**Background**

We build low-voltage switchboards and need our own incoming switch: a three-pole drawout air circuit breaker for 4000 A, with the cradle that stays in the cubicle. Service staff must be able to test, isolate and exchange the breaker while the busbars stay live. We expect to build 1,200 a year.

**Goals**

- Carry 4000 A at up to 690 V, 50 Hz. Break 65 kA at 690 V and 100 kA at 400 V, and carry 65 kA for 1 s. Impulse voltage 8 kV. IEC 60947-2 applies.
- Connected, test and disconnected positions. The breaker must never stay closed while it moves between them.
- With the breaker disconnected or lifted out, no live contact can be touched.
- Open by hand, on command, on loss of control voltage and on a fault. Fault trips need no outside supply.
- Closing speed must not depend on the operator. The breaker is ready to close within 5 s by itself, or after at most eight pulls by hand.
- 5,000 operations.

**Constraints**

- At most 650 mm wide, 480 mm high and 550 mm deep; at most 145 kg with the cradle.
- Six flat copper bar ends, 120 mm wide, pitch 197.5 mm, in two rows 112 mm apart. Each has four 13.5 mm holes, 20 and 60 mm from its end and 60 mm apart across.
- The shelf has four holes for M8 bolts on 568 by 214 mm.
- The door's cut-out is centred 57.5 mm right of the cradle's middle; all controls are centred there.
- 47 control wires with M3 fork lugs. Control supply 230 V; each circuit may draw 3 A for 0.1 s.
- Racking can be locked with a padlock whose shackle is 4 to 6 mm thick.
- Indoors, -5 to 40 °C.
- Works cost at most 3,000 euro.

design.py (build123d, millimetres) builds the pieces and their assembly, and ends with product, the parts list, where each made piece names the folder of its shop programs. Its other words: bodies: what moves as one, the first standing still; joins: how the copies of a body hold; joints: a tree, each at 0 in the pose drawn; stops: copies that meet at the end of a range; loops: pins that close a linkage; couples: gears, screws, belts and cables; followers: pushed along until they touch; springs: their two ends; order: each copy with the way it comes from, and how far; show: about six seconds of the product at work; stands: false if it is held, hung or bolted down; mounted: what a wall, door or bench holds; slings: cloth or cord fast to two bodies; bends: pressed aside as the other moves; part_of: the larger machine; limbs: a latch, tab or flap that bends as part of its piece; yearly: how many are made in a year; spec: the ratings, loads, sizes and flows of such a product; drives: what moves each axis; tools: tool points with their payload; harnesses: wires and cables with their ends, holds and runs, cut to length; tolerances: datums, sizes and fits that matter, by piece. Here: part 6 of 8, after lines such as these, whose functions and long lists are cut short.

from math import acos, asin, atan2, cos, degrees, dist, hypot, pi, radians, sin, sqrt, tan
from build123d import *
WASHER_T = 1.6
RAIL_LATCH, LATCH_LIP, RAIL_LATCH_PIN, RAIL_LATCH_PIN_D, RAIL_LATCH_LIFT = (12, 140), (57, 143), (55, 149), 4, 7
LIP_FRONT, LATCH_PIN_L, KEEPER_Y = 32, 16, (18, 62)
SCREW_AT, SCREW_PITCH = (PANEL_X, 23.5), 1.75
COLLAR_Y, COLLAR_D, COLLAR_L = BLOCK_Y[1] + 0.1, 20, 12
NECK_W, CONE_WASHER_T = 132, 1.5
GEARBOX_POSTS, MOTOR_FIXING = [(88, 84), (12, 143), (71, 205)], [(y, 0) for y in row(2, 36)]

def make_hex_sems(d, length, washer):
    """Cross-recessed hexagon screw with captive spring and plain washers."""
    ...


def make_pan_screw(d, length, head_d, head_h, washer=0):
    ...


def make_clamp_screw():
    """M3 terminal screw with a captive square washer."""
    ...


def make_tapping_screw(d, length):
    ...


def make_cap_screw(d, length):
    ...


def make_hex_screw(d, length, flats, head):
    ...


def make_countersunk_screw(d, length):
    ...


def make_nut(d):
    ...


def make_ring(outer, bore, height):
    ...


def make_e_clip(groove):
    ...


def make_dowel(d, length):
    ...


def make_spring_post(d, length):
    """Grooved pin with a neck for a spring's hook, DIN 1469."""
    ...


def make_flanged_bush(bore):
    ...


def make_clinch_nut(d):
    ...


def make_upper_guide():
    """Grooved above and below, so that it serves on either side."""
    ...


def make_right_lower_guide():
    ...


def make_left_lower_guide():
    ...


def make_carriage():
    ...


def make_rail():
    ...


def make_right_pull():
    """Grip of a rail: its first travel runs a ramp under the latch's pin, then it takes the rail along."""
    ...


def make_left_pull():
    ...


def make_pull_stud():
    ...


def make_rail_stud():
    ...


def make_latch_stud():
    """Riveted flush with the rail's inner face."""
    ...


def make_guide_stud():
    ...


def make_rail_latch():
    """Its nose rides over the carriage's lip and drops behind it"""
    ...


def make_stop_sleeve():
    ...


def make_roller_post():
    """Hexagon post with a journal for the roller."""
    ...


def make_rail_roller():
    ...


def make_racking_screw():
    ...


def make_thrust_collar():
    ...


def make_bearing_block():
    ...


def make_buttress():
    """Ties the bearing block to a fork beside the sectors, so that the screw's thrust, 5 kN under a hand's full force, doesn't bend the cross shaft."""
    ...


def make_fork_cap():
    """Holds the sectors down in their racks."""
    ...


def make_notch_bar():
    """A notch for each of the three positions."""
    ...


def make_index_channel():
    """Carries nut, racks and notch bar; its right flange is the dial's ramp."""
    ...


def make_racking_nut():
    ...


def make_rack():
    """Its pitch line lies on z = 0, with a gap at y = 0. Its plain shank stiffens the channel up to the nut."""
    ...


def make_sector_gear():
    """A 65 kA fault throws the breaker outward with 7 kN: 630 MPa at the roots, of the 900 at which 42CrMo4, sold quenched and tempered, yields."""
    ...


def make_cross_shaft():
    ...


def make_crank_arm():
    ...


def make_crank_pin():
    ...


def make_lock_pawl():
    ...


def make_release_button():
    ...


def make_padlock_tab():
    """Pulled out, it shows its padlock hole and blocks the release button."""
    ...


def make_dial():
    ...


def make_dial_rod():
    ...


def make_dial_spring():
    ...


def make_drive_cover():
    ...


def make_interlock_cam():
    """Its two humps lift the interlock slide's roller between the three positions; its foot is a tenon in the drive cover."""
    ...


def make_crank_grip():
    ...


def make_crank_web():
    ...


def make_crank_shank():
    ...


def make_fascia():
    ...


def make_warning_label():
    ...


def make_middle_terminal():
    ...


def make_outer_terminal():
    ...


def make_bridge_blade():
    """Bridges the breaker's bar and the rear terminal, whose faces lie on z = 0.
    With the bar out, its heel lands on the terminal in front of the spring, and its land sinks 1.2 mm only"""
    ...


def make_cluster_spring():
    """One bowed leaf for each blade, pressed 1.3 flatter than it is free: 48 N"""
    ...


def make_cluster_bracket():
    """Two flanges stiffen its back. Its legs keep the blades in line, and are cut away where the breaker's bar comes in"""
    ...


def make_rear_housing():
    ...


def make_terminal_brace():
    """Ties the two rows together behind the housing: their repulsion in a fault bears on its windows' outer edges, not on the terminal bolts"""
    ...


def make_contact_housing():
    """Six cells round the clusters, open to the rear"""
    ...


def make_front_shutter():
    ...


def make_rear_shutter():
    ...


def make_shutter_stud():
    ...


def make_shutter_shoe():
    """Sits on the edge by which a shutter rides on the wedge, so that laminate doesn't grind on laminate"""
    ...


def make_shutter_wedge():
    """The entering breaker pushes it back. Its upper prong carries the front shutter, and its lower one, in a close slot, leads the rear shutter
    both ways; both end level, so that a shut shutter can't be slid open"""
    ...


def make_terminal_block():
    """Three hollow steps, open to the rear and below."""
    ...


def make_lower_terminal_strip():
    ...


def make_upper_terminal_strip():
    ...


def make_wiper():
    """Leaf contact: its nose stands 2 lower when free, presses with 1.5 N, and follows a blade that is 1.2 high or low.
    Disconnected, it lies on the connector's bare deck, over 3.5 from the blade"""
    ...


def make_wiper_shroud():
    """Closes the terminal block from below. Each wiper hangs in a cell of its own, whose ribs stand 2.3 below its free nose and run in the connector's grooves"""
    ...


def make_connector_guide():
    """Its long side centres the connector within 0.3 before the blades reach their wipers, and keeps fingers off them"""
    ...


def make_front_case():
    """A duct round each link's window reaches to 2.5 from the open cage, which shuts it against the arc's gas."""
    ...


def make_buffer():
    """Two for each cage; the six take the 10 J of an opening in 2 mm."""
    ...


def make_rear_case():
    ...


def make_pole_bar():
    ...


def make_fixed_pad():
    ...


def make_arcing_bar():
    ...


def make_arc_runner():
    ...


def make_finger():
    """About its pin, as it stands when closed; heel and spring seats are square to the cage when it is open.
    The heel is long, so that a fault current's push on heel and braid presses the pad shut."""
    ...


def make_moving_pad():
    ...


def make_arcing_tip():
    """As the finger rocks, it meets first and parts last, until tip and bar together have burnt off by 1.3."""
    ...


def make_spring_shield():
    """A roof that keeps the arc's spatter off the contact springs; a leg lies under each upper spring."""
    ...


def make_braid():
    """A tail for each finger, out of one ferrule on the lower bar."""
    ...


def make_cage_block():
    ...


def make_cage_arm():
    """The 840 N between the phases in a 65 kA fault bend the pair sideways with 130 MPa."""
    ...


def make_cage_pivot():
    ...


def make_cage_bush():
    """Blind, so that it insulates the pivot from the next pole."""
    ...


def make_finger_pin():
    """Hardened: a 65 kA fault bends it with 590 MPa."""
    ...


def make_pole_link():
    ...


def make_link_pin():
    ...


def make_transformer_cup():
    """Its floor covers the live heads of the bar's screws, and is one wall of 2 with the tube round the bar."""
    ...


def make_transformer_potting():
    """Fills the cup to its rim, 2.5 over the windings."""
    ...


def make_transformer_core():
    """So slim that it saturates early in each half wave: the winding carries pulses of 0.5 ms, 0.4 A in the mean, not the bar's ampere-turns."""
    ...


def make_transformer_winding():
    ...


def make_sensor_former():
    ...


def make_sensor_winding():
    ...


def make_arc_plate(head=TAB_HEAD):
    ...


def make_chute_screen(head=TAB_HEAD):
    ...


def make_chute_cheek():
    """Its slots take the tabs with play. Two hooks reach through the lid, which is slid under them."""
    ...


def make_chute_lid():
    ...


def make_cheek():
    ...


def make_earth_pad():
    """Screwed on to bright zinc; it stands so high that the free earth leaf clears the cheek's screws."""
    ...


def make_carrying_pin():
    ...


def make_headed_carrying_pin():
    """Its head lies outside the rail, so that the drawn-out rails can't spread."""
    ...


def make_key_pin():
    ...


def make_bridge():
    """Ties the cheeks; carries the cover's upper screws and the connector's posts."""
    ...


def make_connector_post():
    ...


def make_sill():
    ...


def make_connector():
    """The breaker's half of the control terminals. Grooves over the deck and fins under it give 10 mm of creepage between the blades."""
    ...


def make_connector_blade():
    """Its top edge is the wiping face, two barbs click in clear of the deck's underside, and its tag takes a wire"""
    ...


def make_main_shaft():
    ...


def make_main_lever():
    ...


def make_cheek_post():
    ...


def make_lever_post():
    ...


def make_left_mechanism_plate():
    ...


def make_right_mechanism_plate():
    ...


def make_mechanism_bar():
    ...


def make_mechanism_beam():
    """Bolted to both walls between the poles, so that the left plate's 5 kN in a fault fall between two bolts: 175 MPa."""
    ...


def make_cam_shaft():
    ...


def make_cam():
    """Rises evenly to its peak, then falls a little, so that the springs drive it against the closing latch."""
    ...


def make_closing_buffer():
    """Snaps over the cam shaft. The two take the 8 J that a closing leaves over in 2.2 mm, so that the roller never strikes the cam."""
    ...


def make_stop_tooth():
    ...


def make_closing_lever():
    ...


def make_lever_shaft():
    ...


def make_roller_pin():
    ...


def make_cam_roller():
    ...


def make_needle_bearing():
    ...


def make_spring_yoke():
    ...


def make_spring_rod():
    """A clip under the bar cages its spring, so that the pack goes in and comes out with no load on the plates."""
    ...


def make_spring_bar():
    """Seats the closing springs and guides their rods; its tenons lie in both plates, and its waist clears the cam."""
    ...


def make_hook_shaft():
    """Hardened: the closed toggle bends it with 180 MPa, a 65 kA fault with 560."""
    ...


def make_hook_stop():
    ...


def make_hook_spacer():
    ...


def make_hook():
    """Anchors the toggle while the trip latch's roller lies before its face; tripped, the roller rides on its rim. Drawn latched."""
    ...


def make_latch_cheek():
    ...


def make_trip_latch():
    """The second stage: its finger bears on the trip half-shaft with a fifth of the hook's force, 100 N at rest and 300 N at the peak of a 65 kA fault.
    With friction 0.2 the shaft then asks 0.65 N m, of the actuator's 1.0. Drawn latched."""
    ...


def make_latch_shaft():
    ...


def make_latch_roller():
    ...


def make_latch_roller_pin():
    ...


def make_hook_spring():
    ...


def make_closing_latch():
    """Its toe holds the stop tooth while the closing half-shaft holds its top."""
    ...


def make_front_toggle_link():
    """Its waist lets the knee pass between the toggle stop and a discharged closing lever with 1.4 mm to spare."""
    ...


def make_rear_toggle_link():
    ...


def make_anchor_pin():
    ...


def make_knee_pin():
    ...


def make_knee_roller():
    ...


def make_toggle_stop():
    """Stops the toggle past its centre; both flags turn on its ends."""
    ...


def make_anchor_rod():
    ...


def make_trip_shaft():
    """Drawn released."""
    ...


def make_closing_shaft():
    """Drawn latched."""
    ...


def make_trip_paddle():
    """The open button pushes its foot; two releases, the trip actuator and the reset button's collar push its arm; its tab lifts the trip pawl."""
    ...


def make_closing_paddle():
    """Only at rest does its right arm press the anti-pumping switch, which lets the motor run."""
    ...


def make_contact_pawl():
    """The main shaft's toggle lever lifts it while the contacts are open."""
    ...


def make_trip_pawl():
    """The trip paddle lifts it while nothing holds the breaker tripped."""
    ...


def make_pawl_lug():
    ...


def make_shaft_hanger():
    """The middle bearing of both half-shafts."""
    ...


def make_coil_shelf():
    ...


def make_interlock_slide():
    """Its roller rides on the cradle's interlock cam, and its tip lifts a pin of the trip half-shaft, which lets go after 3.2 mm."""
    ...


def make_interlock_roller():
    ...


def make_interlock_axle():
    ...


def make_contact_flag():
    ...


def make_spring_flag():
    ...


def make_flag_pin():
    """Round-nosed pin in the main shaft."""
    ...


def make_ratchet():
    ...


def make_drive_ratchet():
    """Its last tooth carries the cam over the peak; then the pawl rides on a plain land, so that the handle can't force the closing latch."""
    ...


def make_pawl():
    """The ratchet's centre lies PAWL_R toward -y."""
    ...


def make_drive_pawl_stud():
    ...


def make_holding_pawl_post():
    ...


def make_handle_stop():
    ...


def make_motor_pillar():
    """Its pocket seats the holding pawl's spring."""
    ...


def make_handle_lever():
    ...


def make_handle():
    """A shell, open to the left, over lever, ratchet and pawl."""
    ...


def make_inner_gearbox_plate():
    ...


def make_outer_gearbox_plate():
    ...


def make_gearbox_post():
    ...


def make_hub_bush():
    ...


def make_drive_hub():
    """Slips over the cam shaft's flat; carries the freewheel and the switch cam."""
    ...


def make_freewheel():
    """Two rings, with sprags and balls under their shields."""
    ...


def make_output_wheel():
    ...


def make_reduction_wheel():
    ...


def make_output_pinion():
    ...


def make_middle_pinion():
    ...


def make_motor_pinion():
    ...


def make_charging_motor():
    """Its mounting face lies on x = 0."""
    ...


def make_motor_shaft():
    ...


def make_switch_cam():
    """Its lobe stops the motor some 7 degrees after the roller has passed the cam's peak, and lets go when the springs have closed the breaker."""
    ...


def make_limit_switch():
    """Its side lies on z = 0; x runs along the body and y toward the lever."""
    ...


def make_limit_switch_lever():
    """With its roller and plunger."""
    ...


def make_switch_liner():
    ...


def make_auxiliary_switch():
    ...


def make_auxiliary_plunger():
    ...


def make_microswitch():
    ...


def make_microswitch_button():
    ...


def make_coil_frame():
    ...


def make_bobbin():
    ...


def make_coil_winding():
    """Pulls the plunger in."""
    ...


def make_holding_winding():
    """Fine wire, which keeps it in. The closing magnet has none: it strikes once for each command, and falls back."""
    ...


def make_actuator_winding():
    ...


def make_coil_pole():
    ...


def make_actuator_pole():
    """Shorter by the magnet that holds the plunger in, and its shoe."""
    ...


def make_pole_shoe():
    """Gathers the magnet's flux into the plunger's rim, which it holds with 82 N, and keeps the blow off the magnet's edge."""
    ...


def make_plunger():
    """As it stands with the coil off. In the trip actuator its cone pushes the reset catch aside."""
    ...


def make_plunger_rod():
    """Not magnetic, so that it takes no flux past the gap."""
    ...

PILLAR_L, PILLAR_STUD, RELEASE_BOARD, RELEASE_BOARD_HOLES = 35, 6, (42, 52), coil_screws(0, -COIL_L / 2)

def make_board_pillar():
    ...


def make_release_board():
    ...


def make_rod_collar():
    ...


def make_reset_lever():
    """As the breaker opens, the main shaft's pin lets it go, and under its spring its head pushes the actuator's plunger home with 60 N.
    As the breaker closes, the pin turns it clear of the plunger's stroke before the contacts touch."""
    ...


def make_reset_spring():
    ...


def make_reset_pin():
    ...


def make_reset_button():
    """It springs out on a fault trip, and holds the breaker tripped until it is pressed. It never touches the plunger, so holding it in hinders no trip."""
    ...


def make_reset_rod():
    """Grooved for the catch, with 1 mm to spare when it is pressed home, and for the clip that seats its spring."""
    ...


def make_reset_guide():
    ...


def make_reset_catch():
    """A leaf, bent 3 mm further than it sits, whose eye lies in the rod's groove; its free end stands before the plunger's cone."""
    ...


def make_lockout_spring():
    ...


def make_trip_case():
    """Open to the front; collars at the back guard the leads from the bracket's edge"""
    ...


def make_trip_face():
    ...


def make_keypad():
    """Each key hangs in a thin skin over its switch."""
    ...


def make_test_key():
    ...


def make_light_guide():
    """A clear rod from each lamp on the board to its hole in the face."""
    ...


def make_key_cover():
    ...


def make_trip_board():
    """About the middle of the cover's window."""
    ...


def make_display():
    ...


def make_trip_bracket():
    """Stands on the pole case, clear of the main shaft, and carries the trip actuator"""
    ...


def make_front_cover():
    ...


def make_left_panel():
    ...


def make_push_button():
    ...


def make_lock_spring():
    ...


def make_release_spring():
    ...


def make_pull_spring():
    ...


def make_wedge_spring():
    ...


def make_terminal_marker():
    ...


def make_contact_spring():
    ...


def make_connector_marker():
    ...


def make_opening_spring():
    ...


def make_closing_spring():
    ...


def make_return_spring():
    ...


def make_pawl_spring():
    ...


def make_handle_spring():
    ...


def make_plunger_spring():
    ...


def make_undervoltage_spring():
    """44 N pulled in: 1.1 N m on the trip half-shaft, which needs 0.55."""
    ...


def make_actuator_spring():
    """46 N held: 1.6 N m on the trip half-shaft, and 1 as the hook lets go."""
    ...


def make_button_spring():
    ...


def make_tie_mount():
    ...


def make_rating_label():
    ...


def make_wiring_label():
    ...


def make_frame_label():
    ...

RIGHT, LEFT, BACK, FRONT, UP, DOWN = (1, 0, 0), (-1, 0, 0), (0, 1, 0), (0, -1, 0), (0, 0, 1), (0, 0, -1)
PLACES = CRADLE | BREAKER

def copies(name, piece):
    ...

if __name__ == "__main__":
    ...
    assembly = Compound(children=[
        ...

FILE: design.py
        *copies("Earth nut", make_nut(8)),  # Earth nut
        *copies("Leaf nut", make_nut(6)),  # Leaf nut
        *copies("Floor bolt", make_hex_sems(8, 4, 20)),  # Floor bolt
        *copies("Upper guide", make_upper_guide()),  # Upper guide
        *copies("Right lower guide", make_right_lower_guide()),  # Right lower guide
        *copies("Left lower guide", make_left_lower_guide()),  # Left lower guide
        *copies("Carriage", make_carriage()),  # Carriage
        *copies("Stop sleeve", make_stop_sleeve()),  # Stop sleeve
        *copies("Rail", make_rail()),  # Rail
        *copies("Rail stud", make_rail_stud()),  # Rail stud
        *copies("Rail latch", make_rail_latch()),  # Rail latch
        *copies("Latch stud", make_latch_stud()),  # Latch stud
        *copies("Latch pin", make_dowel(RAIL_LATCH_PIN_D, LATCH_PIN_L)),  # Latch pin
        *copies("Right pull", make_right_pull()),  # Right pull
        *copies("Left pull", make_left_pull()),  # Left pull
        *copies("Pull stud", make_pull_stud()),  # Pull stud
        *copies("Pull pin", make_dowel(5, 10)),  # Pull pin
        *copies("Pull post", make_spring_post(4, 10)),  # Pull post
        *copies("Pull spring", make_pull_spring()),  # Pull spring
        *copies("Roller post", make_roller_post()),  # Roller post
        *copies("Rail roller", make_rail_roller()),  # Rail roller
        *copies("Roller clip", make_e_clip(9)),  # Roller clip
        *copies("Bearing block", make_bearing_block()),  # Bearing block
        *copies("Buttress", make_buttress()),  # Buttress
        *copies("Fork cap", make_fork_cap()),  # Fork cap
        *copies("Fork screw", make_countersunk_screw(4, 12)),  # Fork screw
        *copies("Block screw", make_cap_screw(6, 30)),  # Block screw
        *copies("Racking screw", make_racking_screw()),  # Racking screw
        *copies("Thrust collar", make_thrust_collar()),  # Thrust collar
        *copies("Collar pin", make_dowel(5, COLLAR_D)),  # Collar pin
        *copies("Index channel", make_index_channel()),  # Index channel
        *copies("Notch bar", make_notch_bar()),  # Notch bar
        *copies("Racking nut", make_racking_nut()),  # Racking nut
        *copies("Nut screw", make_hex_screw(5, 10, 8, 3.5)),  # Nut screw
        *copies("Rack", make_rack()),  # Rack
        *copies("Guide stud", make_guide_stud()),  # Guide stud
        *copies("Cross shaft", make_cross_shaft()),  # Cross shaft
        *copies("Sector gear", make_sector_gear()),  # Sector gear
        *copies("Crank arm", make_crank_arm()),  # Crank arm
        *copies("Crank pin", make_crank_pin()),  # Crank pin
        *copies("Lock pawl", make_lock_pawl()),  # Lock pawl
        *copies("Lock pin", make_dowel(8, 32)),  # Lock pin
        *copies("Lock spring", make_lock_spring()),  # Lock spring
        *copies("Release button", make_release_button()),  # Release button
        *copies("Release spring", make_release_spring()),  # Release spring
        *copies("Padlock tab", make_padlock_tab()),  # Padlock tab
        *copies("Dial", make_dial()),  # Dial
        *copies("Dial rod", make_dial_rod()),  # Dial rod
        *copies("Dial spring", make_dial_spring()),  # Dial spring
        *copies("Dial post", make_spring_post(4, 12)),  # Dial post
        *copies("Drive cover", make_drive_cover()),  # Drive cover
        *copies("Drive cover screw", make_countersunk_screw(3, 10)),  # Drive cover screw
        *copies("Interlock cam", make_interlock_cam()),  # Interlock cam
        *copies("Crank grip", make_crank_grip()),  # Crank grip
        *copies("Crank web", make_crank_web()),  # Crank web
        *copies("Crank shank", make_crank_shank()),  # Crank shank
        *copies("Crank hinge pin", make_dowel(4, 16)),  # Crank hinge pin
        *copies("Fascia", make_fascia()),  # Fascia
        *copies("Fascia screw", make_pan_screw(5, 10, 9.5, 3.7)),  # Fascia screw
        *copies("Warning label", make_warning_label()),  # Warning label
        *copies("Rear housing", make_rear_housing()),  # Rear housing
        *copies("Contact housing", make_contact_housing()),  # Contact housing
        *copies("Back screw", make_tapping_screw(4.8, 22)),  # Back screw
        *copies("Middle terminal", make_middle_terminal()),  # Middle terminal
        *copies("Outer terminal", make_outer_terminal()),  # Outer terminal
        *copies("Terminal bolt", make_cap_screw(6, 25)),  # Terminal bolt
        *copies("Terminal washer", make_ring(14, 6.4, CONE_WASHER_T)),  # Terminal washer
        *copies("Terminal brace", make_terminal_brace()),  # Terminal brace
        *copies("Brace screw", make_tapping_screw(4.8, 22)),  # Brace screw
        *copies("Bridge blade", make_bridge_blade()),  # Bridge blade
        *copies("Cluster spring", make_cluster_spring()),  # Cluster spring
        *copies("Cluster bracket", make_cluster_bracket()),  # Cluster bracket
        *copies("Bracket screw", make_cap_screw(4, 8)),  # Bracket screw
        *copies("Front shutter", make_front_shutter()),  # Front shutter
        *copies("Rear shutter", make_rear_shutter()),  # Rear shutter
        *copies("Shutter shoe", make_shutter_shoe()),  # Shutter shoe
        *copies("Shutter stud", make_shutter_stud()),  # Shutter stud
        *copies("Shutter wedge", make_shutter_wedge()),  # Shutter wedge
        *copies("Wedge spring", make_wedge_spring()),  # Wedge spring
        *copies("Wedge pin", make_dowel(3, 12)),  # Wedge pin
        *copies("Terminal block", make_terminal_block()),  # Terminal block
        *copies("Lower terminal strip", make_lower_terminal_strip()),  # Lower terminal strip
        *copies("Upper terminal strip", make_upper_terminal_strip()),  # Upper terminal strip
        *copies("Wiper", make_wiper()),  # Wiper
        *copies("Wiper shroud", make_wiper_shroud()),  # Wiper shroud
        *copies("Terminal screw", make_clamp_screw()),  # Terminal screw
        *copies("Terminal block screw", make_pan_screw(5, 10, 9.5, 3.7, 13)),  # Terminal block screw
        *copies("Terminal marker", make_terminal_marker()),  # Terminal marker
        *copies("Connector guide", make_connector_guide()),  # Connector guide
        *copies("Connector guide screw", make_tapping_screw(4.2, 13)),  # Connector guide screw
        *copies("Rear case", make_rear_case()),  # Rear case
        *copies("Front case", make_front_case()),  # Front case
        *copies("Buffer", make_buffer()),  # Buffer
        *copies("Case bolt", make_cap_screw(6, 130)),  # Case bolt
        *copies("Bolt washer", make_ring(12, 6.4, WASHER_T)),  # Bolt washer
        *copies("Case nut", make_nut(6)),  # Case nut
        *copies("Nut washer", make_ring(12, 6.4, WASHER_T)),  # Nut washer
        *copies("Mechanism bolt", make_cap_screw(6, 130)),  # Mechanism bolt
        *copies("Pole bar", make_pole_bar()),  # Pole bar
        *copies("Bar screw", make_countersunk_screw(6, 20)),  # Bar screw
        *copies("Fixed pad", make_fixed_pad()),  # Fixed pad
        *copies("Arc runner", make_arc_runner()),  # Arc runner
        *copies("Arcing bar", make_arcing_bar()),  # Arcing bar
        *copies("Finger", make_finger()),  # Finger
        *copies("Moving pad", make_moving_pad()),  # Moving pad
        *copies("Arcing tip", make_arcing_tip()),  # Arcing tip
        *copies("Spring shield", make_spring_shield()),  # Spring shield
        *copies("Braid", make_braid()),  # Braid
        *copies("Contact spring", make_contact_spring()),  # Contact spring
        *copies("Cage block", make_cage_block()),  # Cage block
        *copies("Cage arm", make_cage_arm()),  # Cage arm
        *copies("Cage screw", make_tapping_screw(4.2, 19)),  # Cage screw
        *copies("Cage pivot", make_cage_pivot()),  # Cage pivot
        *copies("Cage bush", make_cage_bush()),  # Cage bush
        *copies("Finger pin", make_finger_pin()),  # Finger pin
        *copies("Pole link", make_pole_link()),  # Pole link
        *copies("Link pin", make_link_pin()),  # Link pin
        *copies("Link clip", make_e_clip(6)),  # Link clip
        *copies("Transformer cup", make_transformer_cup()),  # Transformer cup
        *copies("Transformer potting", make_transformer_potting()),  # Transformer potting
        *copies("Sensor former", make_sensor_former()),  # Sensor former
        *copies("Sensor winding", make_sensor_winding()),  # Sensor winding
        *copies("Transformer core", make_transformer_core()),  # Transformer core
        *copies("Transformer winding", make_transformer_winding()),  # Transformer winding
        *copies("Transformer screw", make_tapping_screw(3.5, 9.5)),  # Transformer screw
        *copies("Arc plate", make_arc_plate()),  # Arc plate
        *copies("Chute screen", make_chute_screen()),  # Chute screen
        *copies("Chute cheek", make_chute_cheek()),  # Chute cheek
        *copies("Chute lid", make_chute_lid()),  # Chute lid
        *copies("Lid screw", make_tapping_screw(4.2, 13)),  # Lid screw
        *copies("Cheek", make_cheek()),  # Cheek
        *copies("Cheek screw", make_tapping_screw(4.8, 16)),  # Cheek screw
        *copies("Earth pad", make_earth_pad()),  # Earth pad
        *copies("Pad washer", make_ring(10, 5.3, 1)),  # Pad washer
        *copies("Pad screw", make_cap_screw(5, 12)),  # Pad screw
        *copies("Frame screw", make_pan_screw(5, 8, 9.5, 3.7)),  # Frame screw
        *copies("Bridge nut", make_clinch_nut(5)),  # Bridge nut
        *copies("Sill nut", make_clinch_nut(5)),  # Sill nut
        *copies("Cover nut", make_clinch_nut(5)),  # Cover nut
        *copies("Earth screw", make_pan_screw(4, 6, 8, 3.1, 9)),  # Earth screw
        *copies("Carrying pin", make_carrying_pin()),  # Carrying pin
        *copies("Headed carrying pin", make_headed_carrying_pin()),  # Headed carrying pin
        *copies("Key pin", make_key_pin()),  # Key pin
        *copies("Cheek post", make_cheek_post()),  # Cheek post
        *copies("Main bush", make_flanged_bush(16)),  # Main bush
        *copies("Bridge", make_bridge()),  # Bridge
        *copies("Connector post", make_connector_post()),  # Connector post
        *copies("Sill", make_sill()),  # Sill
        *copies("Connector", make_connector()),  # Connector
        *copies("Connector blade", make_connector_blade()),  # Connector blade
        *copies("Connector screw", make_pan_screw(4, 20, 8, 3.1)),  # Connector screw
        *copies("Connector marker", make_connector_marker()),  # Connector marker
        *copies("Main shaft", make_main_shaft()),  # Main shaft
        *copies("Flag pin", make_flag_pin()),  # Flag pin
        *copies("Main lever", make_main_lever()),  # Main lever
        *copies("Lever post", make_lever_post()),  # Lever post
        *copies("Opening spring", make_opening_spring()),  # Opening spring
        *copies("Left mechanism plate", make_left_mechanism_plate()),  # Left mechanism plate
        *copies("Right mechanism plate", make_right_mechanism_plate()),  # Right mechanism plate
        *copies("Mechanism bar", make_mechanism_bar()),  # Mechanism bar
        *copies("Mechanism beam", make_mechanism_beam()),  # Mechanism beam
        *copies("Plate screw", make_cap_screw(6, 12)),  # Plate screw
        *copies("Cam bush", make_flanged_bush(16)),  # Cam bush
        *copies("Cam shaft", make_cam_shaft()),  # Cam shaft
        *copies("Cam", make_cam()),  # Cam
        *copies("Stop tooth", make_stop_tooth()),  # Stop tooth
        *copies("Closing buffer", make_closing_buffer()),  # Closing buffer
        *copies("Lever shaft", make_lever_shaft()),  # Lever shaft
        *copies("Closing lever", make_closing_lever()),  # Closing lever
        *copies("Roller pin", make_roller_pin()),  # Roller pin
        *copies("Cam roller", make_cam_roller()),  # Cam roller
        *copies("Needle bearing", make_needle_bearing()),  # Needle bearing
        *copies("Lever flag pin", make_dowel(4, 16)),  # Lever flag pin
        *copies("Spring yoke", make_spring_yoke()),  # Spring yoke
        *copies("Spring rod", make_spring_rod()),  # Spring rod
        *copies("Closing spring", make_closing_spring()),  # Closing spring
        *copies("Spring bar", make_spring_bar()),  # Spring bar
        *copies("Spring clip", make_e_clip(8)),  # Spring clip
        *copies("Hook shaft", make_hook_shaft()),  # Hook shaft
        *copies("Hook stop", make_hook_stop()),  # Hook stop
        *copies("Hook spacer", make_hook_spacer()),  # Hook spacer
        *copies("Hook", make_hook()),  # Hook
        *copies("Trip latch", make_trip_latch()),  # Trip latch
        *copies("Latch cheek", make_latch_cheek()),  # Latch cheek
        *copies("Latch shaft", make_latch_shaft()),  # Latch shaft
        *copies("Latch roller", make_latch_roller()),  # Latch roller
        *copies("Latch roller pin", make_latch_roller_pin()),  # Latch roller pin
        *copies("Hook spring", make_hook_spring()),  # Hook spring
        *copies("Closing latch", make_closing_latch()),  # Closing latch
        *copies("Latch stop", make_dowel(4, 10)),  # Latch stop
        *copies("Front toggle link", make_front_toggle_link()),  # Front toggle link
        *copies("Rear toggle link", make_rear_toggle_link()),  # Rear toggle link
        *copies("Anchor pin", make_anchor_pin()),  # Anchor pin
        *copies("Knee pin", make_knee_pin()),  # Knee pin
        *copies("Knee roller", make_knee_roller()),  # Knee roller
        *copies("Knee clip", make_e_clip(6)),  # Knee clip
        *copies("Toggle stop", make_toggle_stop()),  # Toggle stop
        *copies("Anchor rod", make_anchor_rod()),  # Anchor rod
        *copies("Trip shaft", make_trip_shaft()),  # Trip shaft
        *copies("Closing shaft", make_closing_shaft()),  # Closing shaft
        *copies("Trip paddle", make_trip_paddle()),  # Trip paddle
        *copies("Closing paddle", make_closing_paddle()),  # Closing paddle
        *copies("Paddle screw", make_pan_screw(4, 10, 8, 3.1)),  # Paddle screw
        *copies("Shaft post", make_spring_post(4, 20)),  # Shaft post
        *copies("Spring post", make_spring_post(4, 12)),  # Spring post
        *copies("Return spring", make_return_spring()),  # Return spring
        *copies("Shaft hanger", make_shaft_hanger()),  # Shaft hanger
        *copies("Coil shelf", make_coil_shelf()),  # Coil shelf
        *copies("Shelf screw", make_pan_screw(4, 10, 8, 3.1)),  # Shelf screw
        *copies("Hanger screw", make_countersunk_screw(4, 12)),  # Hanger screw
        *copies("Pawl lug", make_pawl_lug()),  # Pawl lug
        *copies("Contact pawl", make_contact_pawl()),  # Contact pawl
        *copies("Trip pawl", make_trip_pawl()),  # Trip pawl
        *copies("Lug pin", make_link_pin()),  # Lug pin
        *copies("Lug clip", make_e_clip(6)),  # Lug clip
        *copies("Interlock slide", make_interlock_slide()),  # Interlock slide
        *copies("Interlock stud", make_guide_stud()),  # Interlock stud
        *copies("Interlock roller", make_interlock_roller()),  # Interlock roller
        *copies("Interlock axle", make_interlock_axle()),  # Interlock axle
        *copies("Contact flag", make_contact_flag()),  # Contact flag
        *copies("Spring flag", make_spring_flag()),  # Spring flag
        *copies("Drive ratchet", make_drive_ratchet()),  # Drive ratchet
        *copies("Ratchet", make_ratchet()),  # Ratchet
        *copies("Ratchet clip", make_e_clip(12)),  # Ratchet clip
        *copies("Pawl", make_pawl()),  # Pawl
        *copies("Pawl spring", make_pawl_spring()),  # Pawl spring
        *copies("Drive pawl stud", make_drive_pawl_stud()),  # Drive pawl stud
        *copies("Holding pawl post", make_holding_pawl_post()),  # Holding pawl post
        *copies("Pawl clip", make_e_clip(6)),  # Pawl clip
        *copies("Handle lever", make_handle_lever()),  # Handle lever
        *copies("Handle", make_handle()),  # Handle
        *copies("Handle screw", make_tapping_screw(2.9, 13)),  # Handle screw
        *copies("Handle stop", make_handle_stop()),  # Handle stop
        *copies("Handle spring", make_handle_spring()),  # Handle spring
        *copies("Motor pillar", make_motor_pillar()),  # Motor pillar
        *copies("Inner gearbox plate", make_inner_gearbox_plate()),  # Inner gearbox plate
        *copies("Outer gearbox plate", make_outer_gearbox_plate()),  # Outer gearbox plate
        *copies("Gearbox post", make_gearbox_post()),  # Gearbox post
        *copies("Gearbox screw", make_pan_screw(5, 10, 9.5, 3.7, 13)),  # Gearbox screw
        *copies("Pillar screw", make_cap_screw(6, 12)),  # Pillar screw
        *copies("Hub bush", make_hub_bush()),  # Hub bush
        *copies("Pinion bush", make_flanged_bush(6)),  # Pinion bush
        *copies("Drive hub", make_drive_hub()),  # Drive hub
        *copies("Freewheel", make_freewheel()),  # Freewheel
        *copies("Output wheel", make_output_wheel()),  # Output wheel
        *copies("Output pinion", make_output_pinion()),  # Output pinion
        *copies("Middle pinion", make_middle_pinion()),  # Middle pinion
        *copies("Motor pinion", make_motor_pinion()),  # Motor pinion
        *copies("Reduction wheel", make_reduction_wheel()),  # Reduction wheel
        *copies("Charging motor", make_charging_motor()),  # Charging motor
        *copies("Motor shaft", make_motor_shaft()),  # Motor shaft
        *copies("Motor screw", make_pan_screw(4, 8, 8, 3.1)),  # Motor screw
        *copies("Switch cam", make_switch_cam()),  # Switch cam
        *copies("Limit switch", make_limit_switch()),  # Limit switch
        *copies("Limit switch lever", make_limit_switch_lever()),  # Limit switch lever
        *copies("Switch liner", make_switch_liner()),  # Switch liner
        *copies("Switch screw", make_pan_screw(3, 14, 5.6, 2.4)),  # Switch screw
        *copies("Auxiliary switch", make_auxiliary_switch()),  # Auxiliary switch
        *copies("Auxiliary plunger", make_auxiliary_plunger()),  # Auxiliary plunger
        *copies("Auxiliary screw", make_pan_screw(4, 35, 8, 3.1)),  # Auxiliary screw
        *copies("Microswitch", make_microswitch()),  # Microswitch
        *copies("Microswitch button", make_microswitch_button()),  # Microswitch button
        *copies("Microswitch screw", make_pan_screw(2, 8, 4, 1.6)),  # Microswitch screw
        *copies("Coil frame", make_coil_frame()),  # Coil frame
        *copies("Bobbin", make_bobbin()),  # Bobbin
        *copies("Coil winding", make_coil_winding()),  # Coil winding
        *copies("Holding winding", make_holding_winding()),  # Holding winding
        *copies("Actuator winding", make_actuator_winding()),  # Actuator winding
        *copies("Coil pole", make_coil_pole()),  # Coil pole
        *copies("Actuator pole", make_actuator_pole()),  # Actuator pole
        *copies("Actuator magnet", make_ring(14, 5, 2)),  # Actuator magnet
        *copies("Pole shoe", make_pole_shoe()),  # Pole shoe
        *copies("Plunger", make_plunger()),  # Plunger
        *copies("Plunger rod", make_plunger_rod()),  # Plunger rod
        *copies("Plunger clip", make_e_clip(3.2)),  # Plunger clip
        *copies("Plunger spring", make_plunger_spring()),  # Plunger spring
        *copies("Undervoltage spring", make_undervoltage_spring()),  # Undervoltage spring
        *copies("Actuator spring", make_actuator_spring()),  # Actuator spring
        *copies("Board pillar", make_board_pillar()),  # Board pillar
        *copies("Release board", make_release_board()),  # Release board
        *copies("Coil screw", make_pan_screw(3, 5, 5.6, 2.4)),  # Coil screw
        *copies("Reset button", make_reset_button()),  # Reset button
        *copies("Reset rod", make_reset_rod()),  # Reset rod
        *copies("Rod collar", make_rod_collar()),  # Rod collar
        *copies("Reset guide", make_reset_guide()),  # Reset guide
        *copies("Reset catch", make_reset_catch()),  # Reset catch
        *copies("Reset screw", make_pan_screw(3, 5, 5.6, 2.4)),  # Reset screw
        *copies("Lockout spring", make_lockout_spring()),  # Lockout spring
        *copies("Lockout clip", make_e_clip(5)),  # Lockout clip
        *copies("Reset lever", make_reset_lever()),  # Reset lever
        *copies("Reset stud", make_drive_pawl_stud()),  # Reset stud
        *copies("Reset clip", make_e_clip(6)),  # Reset clip
        *copies("Reset spring", make_reset_spring()),  # Reset spring
        *copies("Reset pin", make_reset_pin()),  # Reset pin
        *copies("Trip bracket", make_trip_bracket()),  # Trip bracket
        *copies("Trip bracket screw", make_tapping_screw(4.2, 13)),  # Trip bracket screw
        *copies("Trip case", make_trip_case()),  # Trip case
        *copies("Trip case screw", make_pan_screw(4, 8, 8, 3.1)),  # Trip case screw
        *copies("Trip case nut", make_clinch_nut(4)),  # Trip case nut
        *copies("Trip board", make_trip_board()),  # Trip board
        *copies("Display", make_display()),  # Display
        *copies("Keypad", make_keypad()),  # Keypad
        *copies("Test key", make_test_key()),  # Test key
        *copies("Trip face", make_trip_face()),  # Trip face
        *copies("Light guide", make_light_guide()),  # Light guide
        *copies("Trip face screw", make_tapping_screw(2.9, 19)),  # Trip face screw
        *copies("Key cover", make_key_cover()),  # Key cover
        *copies("Seal screw", make_tapping_screw(2.2, 6.5)),  # Seal screw

        *copies("Tie mount", make_tie_mount()),  # Tie mount
        *copies("Front cover", make_front_cover()),  # Front cover
        *copies("Left panel", make_left_panel()),  # Left panel
        *copies("Cover screw", make_pan_screw(5, 12, 9.5, 3.7)),  # Cover screw
        *copies("Open button", make_push_button()),  # Open button
        *copies("Close button", make_push_button()),  # Close button
        *copies("Button spring", make_button_spring()),  # Button spring
        *copies("Button clip", make_e_clip(5)),  # Button clip
        *copies("Rating label", make_rating_label()),  # Rating label
        *copies("Wiring label", make_wiring_label()),  # Wiring label
        *copies("Frame label", make_frame_label()),  # Frame label
    ])


MILD, STRONG, SHEET, STAINLESS = "mild steel S235", "structural steel S355", "steel DC01", "stainless steel 304"
TURNED, SHAFT, CASE_HARD, BEARING = "free-cutting steel 11SMnPb30", "steel C45", "case-hardening steel 16MnCr5", "bearing steel 100Cr6"
SPRING, COPPER, HOUSING, LAMINATE, FILM = "spring steel", "copper ETP", "PC-ABS V0", "G10 laminate", "polyester film"
TUNGSTEN, PAPER, PHENOLIC, WEAR_PLATE, ALLOY = "tungsten-copper contact", "aramid paper", "phenolic laminate", "wear steel 450 HB", "alloy steel 42CrMo4"
BLACK, ZINC, YELLOW_ZINC, BLACK_ZINC, SILVER = "#333336 paint", "zinc steel", "yellow zinc, brass-coloured", "blackened zinc", "silver"
BLACK_PLASTIC, COVER_GREY, RED, DARK_RED = "#1e1e20 plastic", "#323336 plastic", "#e8323c plastic", "#a3102a plastic"
PURPLE, LAMINATE_GREEN, PAPER_BUFF, PHENOLIC_BROWN = "#5d5896 plastic", "#b9c48a plastic", "#e6dcb8 plastic", "#6b4226 plastic"
MOTOR = "series motor 230 V 110 W, 52 x 54, 2400 rpm, 0.1 N m, short duty"
LIMIT_SWITCH = "lever microswitch V3, roller lever 25 mm, 10 A 250 V"
AUX_SWITCH = "auxiliary switch, 4 changeover contacts, 6 A 250 V"
MICROSWITCH = "sealed microswitch V4 with leads, domed plunger 0.6 N, changeover, 5 A 250 V"
COARSE = {3: 0.5, 4: 0.7, 5: 0.8, 6: 1, 8: 1.25}
POLES = (1, 2, 3)
HANDS = (("right", "Right", 1, RIGHT, LEFT), ("left", "Left", 2, LEFT, RIGHT))  # word, piece, copy, outward, inward
RELEASES = ("closing magnet", "shunt release", "undervoltage release", "trip actuator")
SOLENOID = {name: f"solenoid {k}" for k, name in enumerate(RELEASES, 1)}


def made(material, finish, **more):
    return {"material": material, "finish": finish, **more}


def standard(name, **more):
    return {"bought": name, **more}


def bought(name, material, finish, grams, **more):
    return {"bought": name, "material": material, "finish": finish, "grams": grams, **more}


def thread(male, d, pitch, start, end):
    return {"male": male, "d": d, "pitch": pitch, "from": start, "to": end}


def grooved_pin(d, length):
    return bought(f"grooved pin ISO 8745 {d} x {length}", "steel", "steel", round(0.0062 * d * d * length, 1))


def sems(d, length, head="hexagon", forming=False, **more):
    name = f"cross-recessed {head} head {'thread-forming ' * forming}screw with captive washers, GB/T 9074, M{d} x {length}"
    return bought(name, "steel", ZINC, round(0.0062 * d * d * (length + 3 * d), 1),
                  threads=[thread(True, d, -COARSE[d] if forming else COARSE[d], [0, 0, 0], [0, 0, -length])], **more)


SINTERED = "sintered bronze SINT-A50, oil-soaked", "bronze, brass-coloured"
BUSH = bought("flanged sintered bush 16 x 22 x 16, flange 28 x 3", *SINTERED, 23.6)
PILLAR_THREADS = [thread(True, 3, 0.5, [0, 0, 0], [0, 0, -PILLAR_STUD]), thread(False, 3, 0.5, [0, 0, PILLAR_L], [0, 0, PILLAR_L - 7])]
PIECES = {
    "Right side plate": made(MILD, BLACK),
    "Left side plate": made(MILD, BLACK),
    "Latch keeper": made(MILD, BLACK),
    "Right foot": made(MILD, YELLOW_ZINC),
    "Left foot": made(MILD, YELLOW_ZINC),
    "Base": made(SHEET, ZINC),
    "Top beam": made(SHEET, BLACK),
    "Arc hood": made(SHEET, BLACK),
    "Gas barrier": made("GPO-3 laminate", DARK_RED),
    "Barrier stud": standard("STUD M5x12"),
    "Barrier nut": standard("ISO4032 M5"),
    "Grip": made("PA6 V0", BLACK_PLASTIC),
    "Key block": made(MILD, "blackened steel"),
    "Right earth leaf": made("beryllium copper", SILVER),
    "Left earth leaf": made("beryllium copper", SILVER),
    "Leaf stop": grooved_pin(6, 24),
    "Foot screw": sems(6, 16),
    "Foot nut": standard("CLINCH M6"),
    **{f"{name} nut": standard("CLINCH M5") for name in ("Fascia", "Beam", "Terminal block", "Hood", "Bridge", "Sill", "Cover")},
    "Guide screw": sems(6, 12),
    "Side screw": sems(6, 12),
    "Leaf screw": sems(6, 16),
    "Roller screw": sems(6, 12),
    "Top screw": sems(5, 10),
    "Housing screw": sems(5, 16, forming=True),
    "Ear bolt": sems(6, 40),
    "Ear nut": standard("ISO4032 M6"),
    "Earth bolt": sems(8, 20),
    "Earth nut": standard("ISO4032 M8"),
    "Leaf nut": standard("ISO4032 M6"),
    "Floor bolt": sems(8, 4),  # M8 x 16 into the switchboard's shelf, drawn down to the shelf only
    "Upper guide": made(MILD, ZINC),
    "Right lower guide": made(MILD, ZINC),
    "Left lower guide": made(MILD, ZINC),
    "Carriage": made(STRONG, YELLOW_ZINC),
    "Stop sleeve": made(TURNED, ZINC),
    "Rail": made(STRONG, ZINC),
    "Rail stud": made(SHAFT, ZINC),
    "Rail latch": made(WEAR_PLATE, "blackened steel"),
    "Latch stud": made("cold-heading steel C10C", ZINC, set=True),
    "Latch pin": grooved_pin(RAIL_LATCH_PIN_D, LATCH_PIN_L),
    "Right pull": made(MILD, ZINC),
    "Left pull": made(MILD, ZINC),
    "Pull stud": made(TURNED, ZINC),
    "Pull pin": grooved_pin(5, 10),
    "Pull post": bought("grooved pin with neck DIN 1469 4 x 10", "steel", "steel", 0.9),
    "Pull spring": made(SPRING, "steel"),
    "Roller post": made(TURNED, ZINC),
    "Rail roller": made(SHAFT, ZINC),
    "Roller clip": standard("DIN6799 9", finish=ZINC),
    "Bearing block": made("aluminium 6061-T6", "aluminium"),
    "Buttress": made(MILD, ZINC),
    "Fork cap": made(STRONG, ZINC),
    "Fork screw": standard("ISO10642 M4x12"),
    "Block screw": standard("ISO4762 M6x30"),
    "Racking screw": made(SHAFT, "blackened steel", threads=[thread(True, 12, SCREW_PITCH, [0, 100, 0], [0, 170, 0])]),
    "Thrust collar": made(SHAFT, "blackened steel"),
    "Collar pin": grooved_pin(5, COLLAR_D),
    "Index channel": made(STRONG, ZINC),
    "Notch bar": made(WEAR_PLATE, ZINC),
    "Racking nut": made("bronze CuSn12", "bronze", threads=[thread(False, 12, SCREW_PITCH, [SCREW_AT[0], -8, SCREW_AT[1]], [SCREW_AT[0], 8, SCREW_AT[1]])]),
    "Nut screw": standard("ISO4017 M5x10"),
    "Rack": made(ALLOY, ZINC),
    "Guide stud": made(TURNED, ZINC),
    "Cross shaft": made(STRONG, ZINC),
    "Sector gear": made(ALLOY, ZINC),
    "Crank arm": made(STRONG, ZINC),
    "Crank pin": made(STRONG, ZINC),
    "Lock pawl": made(WEAR_PLATE, "blackened steel"),
    "Lock pin": bought("hardened dowel pin ISO 8734 8 x 32", "steel", "steel", 12.6),
    "Lock spring": made(SPRING, "steel"),
    "Release button": made("acetal (POM)", RED),
    "Release spring": made(SPRING, "steel"),
    "Padlock tab": made(SHEET, BLACK),
    "Dial": made("ABS", "#cfe6d8 plastic"),
    "Dial rod": made(MILD, ZINC),
    "Dial spring": made(SPRING, "steel"),
    "Dial post": bought("grooved pin with neck DIN 1469 4 x 12", "steel", "steel", 1.1),
    "Drive cover": made(SHEET, ZINC),
    "Drive cover screw": standard("ISO10642 M3x10"),
    "Interlock cam": made(MILD, ZINC),
    "Crank grip": made(TURNED, ZINC),
    "Crank web": made(STRONG, ZINC),
    "Crank shank": made(SHAFT, ZINC),
    "Crank hinge pin": grooved_pin(4, 16),
    "Fascia": made(HOUSING, BLACK_PLASTIC),
    "Fascia screw": standard("ISO7045 M5x10"),
    "Warning label": made(FILM, "#f2cf1a plastic"),
    "Rear housing": made("BMC", BLACK_PLASTIC),
    "Contact housing": made("BMC", BLACK_PLASTIC),
    "Back screw": standard("TAPPING 4.8x22"),
    "Middle terminal": made(COPPER, SILVER),
    "Outer terminal": made(COPPER, SILVER),
    "Terminal bolt": standard("ISO4762 M6x25"),
    "Terminal washer": bought("conical spring washer DIN 6796 6", SPRING, ZINC, 1.4),
    "Terminal brace": made(LAMINATE, LAMINATE_GREEN),
    "Brace screw": standard("TAPPING 4.8x22"),
    "Bridge blade": made(COPPER, SILVER),
    "Cluster spring": made("stainless spring steel 301", "stainless steel", flexible=True),
    "Cluster bracket": made(STAINLESS, "stainless steel"),
    "Bracket screw": standard("ISO4762 M4x8"),
    "Front shutter": made("GPO-3 laminate", DARK_RED),
    "Rear shutter": made("GPO-3 laminate", DARK_RED),
    "Shutter shoe": made("PA6", "white plastic"),
    "Shutter stud": made(PHENOLIC, PHENOLIC_BROWN),
    "Shutter wedge": made(LAMINATE, LAMINATE_GREEN),
    "Wedge spring": made(SPRING, "steel"),
    "Wedge pin": grooved_pin(3, 12),
    "Terminal block": made("PA6-GF30 V0", "#23262e plastic"),
    "Lower terminal strip": made("brass C260", SILVER),
    "Upper terminal strip": made("brass C260", SILVER),
    "Wiper": made("phosphor bronze", SILVER, flexible=True),
    "Wiper shroud": made("PA6-GF30 V0", "#23262e plastic"),
    "Terminal screw": bought("pan head terminal screw with captive square washer, M3 x 6", "steel", ZINC, 0.9, threads=[thread(True, 3, COARSE[3], [0, 0, 0], [0, 0, -6])]),
    "Terminal block screw": sems(5, 10, head="pan"),
    "Terminal marker": made(FILM, PURPLE),
    "Connector guide": made("acetal (POM)", BLACK_PLASTIC),
    "Connector guide screw": standard("TAPPING 4.2x13"),
    "Rear case": made("BMC", BLACK_PLASTIC),
    "Front case": made("BMC", BLACK_PLASTIC),
    "Buffer": made("rubber EPDM", "black rubber"),
    "Case bolt": standard("ISO4762 M6x130"),
    "Bolt washer": standard("ISO7089 M6"),
    "Case nut": standard("ISO4032 M6"),
    "Nut washer": standard("ISO7089 M6"),
    "Mechanism bolt": standard("ISO4762 M6x130"),
    "Pole bar": made(COPPER, SILVER),
    "Bar screw": standard("ISO10642 M6x20"),
    "Fixed pad": made("silver contact AgNi", SILVER),
    "Arc runner": made(SHEET, "nickel"),
    "Arcing bar": made(TUNGSTEN, "bronze"),
    "Finger": made(COPPER, SILVER),
    "Moving pad": made("silver contact AgSnO2", SILVER),
    "Arcing tip": made(TUNGSTEN, "bronze"),
    "Spring shield": made(PAPER, PAPER_BUFF),
    "Braid": bought("flexible copper braid, 12 tails of 8 x 16, 4000 A, press-welded ends", "copper braid", "copper", 800),
    "Contact spring": made(SPRING, "steel"),
    "Cage block": made("BMC", "#8a8d90 plastic"),
    "Cage arm": made(STAINLESS, "stainless steel"),
    "Cage screw": standard("TAPPING 4.2x19"),
    "Cage pivot": made("stainless steel 303", "stainless steel"),
    "Cage bush": made(PHENOLIC, PHENOLIC_BROWN),
    "Finger pin": made("stainless steel 420", "stainless steel"),
    "Pole link": made(LAMINATE, LAMINATE_GREEN),
    "Link pin": made(SHAFT, "blackened steel"),
    "Link clip": standard("DIN6799 6"),
    "Transformer cup": made("PBT-GF30 V0", BLACK_PLASTIC),
    "Transformer potting": made("cast epoxy", BLACK_PLASTIC),
    "Sensor former": made(LAMINATE, LAMINATE_GREEN),
    "Sensor winding": made("copper winding", "copper"),
    "Transformer core": made("nickel-iron strip", "steel"),
    "Transformer winding": made("copper winding", "copper"),
    "Transformer screw": standard("TAPPING 3.5x9.5"),
    "Arc plate": made(SHEET, "nickel", set=True),
    "Chute screen": made(STAINLESS, "stainless steel", set=True),
    "Chute cheek": made("GPO-3 laminate", DARK_RED),
    "Chute lid": made("GPO-3 laminate", DARK_RED),
    "Lid screw": standard("TAPPING 4.2x13"),
    "Cheek": made(STRONG, BLACK_ZINC),
    "Cheek screw": standard("TAPPING 4.8x16"),
    "Earth pad": made(COPPER, SILVER),
    "Pad washer": standard("ISO7089 M5"),
    "Pad screw": standard("ISO4762 M5x12"),
    "Frame screw": standard("ISO7045 M5x8"),
    "Carrying pin": made(STRONG, BLACK_ZINC),
    "Headed carrying pin": made(STRONG, BLACK_ZINC),
    "Earth screw": sems(4, 6, head="pan"),
    "Key pin": made(TURNED, ZINC),
    "Cheek post": made(SHAFT, ZINC),
    "Main bush": BUSH,
    "Bridge": made(SHEET, BLACK),
    "Connector post": made(SHEET, BLACK),
    "Sill": made(SHEET, BLACK),
    "Connector": made("PA6-GF30 V0", "#23262e plastic"),
    "Connector blade": made("brass C260", SILVER),
    "Connector screw": standard("ISO7045 M4x20"),
    "Connector marker": made(FILM, PURPLE),
    "Main shaft": made(STRONG, ZINC),
    "Flag pin": made(TURNED, ZINC),
    "Main lever": made(STRONG, ZINC),
    "Lever post": made(SHAFT, ZINC),
    "Opening spring": made(SPRING, "steel"),
    "Left mechanism plate": made(STRONG, YELLOW_ZINC),
    "Right mechanism plate": made(STRONG, YELLOW_ZINC),
    "Mechanism bar": made(MILD, ZINC),
    "Mechanism beam": made(STRONG, YELLOW_ZINC),
    "Plate screw": standard("ISO4762 M6x12"),
    "Cam bush": BUSH,
    "Cam shaft": made(CASE_HARD, "steel"),
    "Cam": made(CASE_HARD, "steel"),
    "Stop tooth": made(CASE_HARD, "steel"),
    "Closing buffer": made("rubber PU", "#b8863b plastic"),
    "Lever shaft": made(SHAFT, "blackened steel"),
    "Closing lever": made(CASE_HARD, "blackened steel"),
    "Roller pin": made(BEARING, "steel"),
    "Cam roller": made(BEARING, "steel"),
    "Needle bearing": bought("drawn cup needle bearing HK0810, 8 x 12 x 10", BEARING, "steel", 3),
    "Lever flag pin": grooved_pin(4, 16),
    "Spring yoke": made(SHAFT, "blackened steel"),
    "Spring rod": made(SHAFT, "blackened steel"),
    "Closing spring": made(SPRING, "blackened steel"),
    "Spring bar": made(STRONG, ZINC),
    "Spring clip": standard("DIN6799 8"),
    "Hook shaft": made(ALLOY, "blackened steel"),
    "Hook stop": made(ALLOY, "blackened steel"),
    "Hook spacer": made(TURNED, ZINC),
    "Hook": made(CASE_HARD, "blackened steel"),
    "Trip latch": made(CASE_HARD, "blackened steel"),
    "Latch cheek": made(CASE_HARD, "blackened steel"),
    "Latch shaft": made(SHAFT, "blackened steel"),
    "Latch roller": made(BEARING, "steel"),
    "Latch roller pin": made(BEARING, "steel"),
    "Hook spring": made(SPRING, "steel"),
    "Closing latch": made(CASE_HARD, "blackened steel"),
    "Latch stop": grooved_pin(4, 10),
    "Front toggle link": made(CASE_HARD, "blackened steel"),
    "Rear toggle link": made(CASE_HARD, "blackened steel"),
    "Anchor pin": made(SHAFT, "blackened steel"),
    "Knee pin": made(SHAFT, "blackened steel"),
    "Knee roller": made(BEARING, "steel"),
    "Knee clip": standard("DIN6799 6"),
    "Toggle stop": made(ALLOY, "blackened steel"),
    "Anchor rod": made(TURNED, ZINC),
    "Trip shaft": made(CASE_HARD, "steel"),
    "Closing shaft": made(CASE_HARD, "steel"),
    "Trip paddle": made(STRONG, ZINC),
    "Closing paddle": made(STRONG, ZINC),
    "Paddle screw": standard("ISO7045 M4x10"),
    "Shaft post": bought("grooved pin with neck DIN 1469 4 x 20", "steel", "steel", 1.9),
    "Spring post": bought("grooved pin with neck DIN 1469 4 x 12", "steel", "steel", 1.1),
    "Return spring": made(SPRING, "steel"),
    "Shaft hanger": made(MILD, ZINC),
    "Coil shelf": made(MILD, YELLOW_ZINC),
    "Shelf screw": standard("ISO7045 M4x10"),
    "Hanger screw": standard("ISO10642 M4x12"),
    "Pawl lug": made(MILD, YELLOW_ZINC),
    "Contact pawl": made(STRONG, ZINC),
    "Trip pawl": made(STRONG, ZINC),
    "Lug pin": made(SHAFT, "blackened steel", folder="link_pin"),
    "Lug clip": standard("DIN6799 6"),
    "Interlock slide": made(MILD, ZINC),
    "Interlock stud": made("bronze CuSn12", "bronze"),
    "Interlock roller": made("bronze CuSn12", "bronze"),
    "Interlock axle": made(TURNED, ZINC),
    "Contact flag": made("PA6", "#e0123a plastic"),
    "Spring flag": made("PA6", "white plastic"),
    "Drive ratchet": made(CASE_HARD, "blackened steel"),
    "Ratchet": made(CASE_HARD, "blackened steel"),
    "Ratchet clip": standard("DIN6799 12"),
    "Pawl": made(CASE_HARD, "blackened steel"),
    "Pawl spring": made(SPRING, "steel"),
    "Drive pawl stud": made(SHAFT, "blackened steel"),
    "Holding pawl post": made(SHAFT, "blackened steel"),
    "Pawl clip": standard("DIN6799 6"),
    "Handle lever": made(STRONG, ZINC),
    "Handle": made(HOUSING, "#0a8fdc plastic"),
    "Handle screw": standard("TAPPING 2.9x13"),
    "Handle stop": made(STRONG, YELLOW_ZINC),
    "Handle spring": made(SPRING, "steel"),
    "Motor pillar": made(TURNED, ZINC),
    "Inner gearbox plate": made(MILD, YELLOW_ZINC),
    "Outer gearbox plate": made(MILD, YELLOW_ZINC),
    "Gearbox post": made(TURNED, ZINC),
    "Gearbox screw": sems(5, 10, head="pan"),
    "Pillar screw": standard("ISO4762 M6x12"),
    "Hub bush": made("bronze CuSn12", "bronze"),
    "Pinion bush": bought("flanged sintered bush 6 x 10 x 6, flange 14 x 2", *SINTERED, 3),
    "Drive hub": made(SHAFT, "blackened steel"),
    "Freewheel": bought("sprag freewheel CSK25, 25 x 52 x 15, 85 N m", BEARING, "steel", 140),
    "Output wheel": made(CASE_HARD, "blackened steel"),
    "Output pinion": made(CASE_HARD, "steel"),
    "Middle pinion": made(CASE_HARD, "steel"),
    "Motor pinion": made(CASE_HARD, "steel"),
    "Reduction wheel": made(CASE_HARD, "blackened steel"),
    "Charging motor": bought(MOTOR, "steel", ZINC, 560, threads=[thread(False, 4, 0.7, [0, *hole], [7, *hole]) for hole in MOTOR_FIXING]),
    "Motor shaft": bought(MOTOR, "steel", "steel", 15),
    "Motor screw": standard("ISO7045 M4x8"),
    "Switch cam": made(MILD, ZINC),
    "Limit switch": bought(LIMIT_SWITCH, "PBT", BLACK_PLASTIC, 6.1),
    "Limit switch lever": bought(LIMIT_SWITCH, STAINLESS, "stainless steel", 0.8),
    "Switch liner": made(PAPER, PAPER_BUFF),
    "Switch screw": standard("ISO7045 M3x14"),
    "Auxiliary switch": bought(AUX_SWITCH, "PBT", "grey plastic", 110),
    "Auxiliary plunger": bought(AUX_SWITCH, "acetal", "white plastic", 1),
    "Auxiliary screw": standard("ISO7045 M4x35"),
    "Microswitch": bought(MICROSWITCH, "PBT", BLACK_PLASTIC, 2),
    "Microswitch button": bought(MICROSWITCH, "acetal", RED, 0.1),
    "Microswitch screw": standard("ISO7045 M2x8"),
    "Coil frame": made(SHEET, YELLOW_ZINC),
    "Bobbin": made("PBT-GF30 V0", "white plastic"),
    "Coil winding": made("copper winding", "copper"),
    "Holding winding": made("copper winding", "copper"),
    "Actuator winding": made("copper winding", "copper"),
    "Coil pole": made(MILD, "nickel"),
    "Actuator pole": made(MILD, "nickel"),
    "Actuator magnet": bought("ring magnet 14 x 5 x 2, magnetised along, neodymium N38SH", "magnet NdFeB", "nickel", 2),
    "Pole shoe": made(TURNED, "nickel"),
    "Plunger": made(TURNED, "nickel"),
    "Plunger rod": made("stainless steel 303", "stainless steel"),
    "Plunger clip": standard("DIN6799 3.2"),
    "Plunger spring": made(SPRING, "steel"),
    "Undervoltage spring": made(SPRING, "steel"),
    "Actuator spring": made(SPRING, "steel"),
    "Board pillar": bought("hexagon spacer M3 x 35, male and female", "steel", ZINC, 7, threads=PILLAR_THREADS),
    "Release board": made("FR4", "green plastic"),
    "Coil screw": standard("ISO7045 M3x5"),
    "Reset button": made(HOUSING, RED),
    "Reset rod": made("stainless steel 303", "stainless steel"),
    "Rod collar": made(TURNED, ZINC),
    "Reset guide": made(SHEET, ZINC),
    "Reset catch": made("stainless spring steel 301", "stainless steel", flexible=True),
    "Reset screw": standard("ISO7045 M3x5"),
    "Lockout spring": made(SPRING, "steel"),
    "Lockout clip": standard("DIN6799 5"),
    "Reset lever": made(STRONG, ZINC),
    "Reset stud": made(SHAFT, "blackened steel", folder="drive_pawl_stud"),
    "Reset clip": standard("DIN6799 6"),
    "Reset spring": made(SPRING, "steel"),
    "Reset pin": made(SHAFT, "blackened steel"),
    "Trip bracket": made(SHEET, ZINC),
    "Trip bracket screw": standard("TAPPING 4.2x13"),
    "Trip case": made(HOUSING, BLACK_PLASTIC),
    "Trip case screw": standard("ISO7045 M4x8"),
    "Trip case nut": standard("CLINCH M4"),
    "Trip board": made("FR4", "green plastic"),
    "Display": bought("graphic LCD module 128 x 160, 3.3 V 0.1 W", "glass", "#0b0c0d plastic", 22),
    "Keypad": made("silicone", "#9aa5ad plastic"),
    "Test key": made("silicone", "#8794a0 plastic"),
    "Trip face": made(HOUSING, "#66767f plastic"),
    "Light guide": made("PC", "clear"),
    "Trip face screw": standard("TAPPING 2.9x19"),
    "Key cover": made("PC", "clear"),
    "Seal screw": standard("TAPPING 2.2x6.5"),
    "Tie mount": bought("self-adhesive cable tie mount 19 x 19", "PA6", "white plastic", 0.9),
    "Front cover": made(HOUSING, COVER_GREY),
    "Left panel": made(HOUSING, COVER_GREY),
    "Cover screw": standard("ISO7045 M5x12"),
    "Open button": made(HOUSING, RED, folder="push_button"),
    "Close button": made(HOUSING, "#05a88a plastic", folder="push_button"),
    "Button spring": made(SPRING, "steel"),
    "Button clip": standard("DIN6799 5"),
    "Rating label": made(FILM, "white plastic"),
    "Wiring label": made(FILM, "white plastic"),
    "Frame label": made(FILM, BLACK_PLASTIC),
}


def every(*names):
    return [f"{name}-{k + 1}" for name in names for k in range(len(PLACES[name]))]


def share(part, parts, *names):
    """The copies that belong to one pole, side or release out of so many."""
    return [copy for name in names for count in [len(PLACES[name]) // parts] for copy in every(name)[(part - 1) * count:part * count]]


def joined(many, few, how):
    """Joins each of many copies to its one among the few."""
    return [[copy, few[k * len(few) // len(many)], how] for k, copy in enumerate(many)]


WINDINGS, PLUNGER_SPRINGS = every("Coil winding", "Actuator winding"), every("Plunger spring", "Undervoltage spring", "Actuator spring")
RAIL_PINS = "Rail stud", "Latch stud", "Pull stud", "Pull pin", "Pull post"
MOVING = {
    "racking screw": every("Racking screw", "Thrust collar", "Collar pin"),
    "rack": every("Index channel", "Notch bar", "Racking nut", "Nut screw", "Rack"),
    "cross shaft": every("Cross shaft", "Sector gear", "Crank arm", "Crank pin"),
    "lock pawl": every("Lock pawl"),
    "release button": every("Release button", "Release spring"),
    "padlock tab": every("Padlock tab"),
    "dial": every("Dial", "Dial rod"),
    "crank grip": ["Crank grip-1", "Crank hinge pin-1"],
    "crank web": every("Crank web"),
    "crank shank": ["Crank shank-1", "Crank hinge pin-2"],
    "shutter wedge": every("Shutter wedge", "Wedge pin"),
    "front shutter": ["Front shutter-1", "Shutter shoe-1"],
    "rear shutter": ["Rear shutter-1", "Shutter shoe-2"],
    **{f"{hand} carriage": [f"Carriage-{k}"] for hand, _, k, *_ in HANDS},
    **{f"{hand} rail": share(k, 2, "Rail", *RAIL_PINS, "Pull spring") for hand, _, k, *_ in HANDS},
    **{f"{hand} pull": every(f"{name} pull") for hand, name, *_ in HANDS},
    **{f"{hand} latch": share(k, 2, "Rail latch", "Latch pin") for hand, _, k, *_ in HANDS},
    "main shaft": [*every("Main shaft", "Main lever", "Lever post", "Reset pin", "Flag pin")],
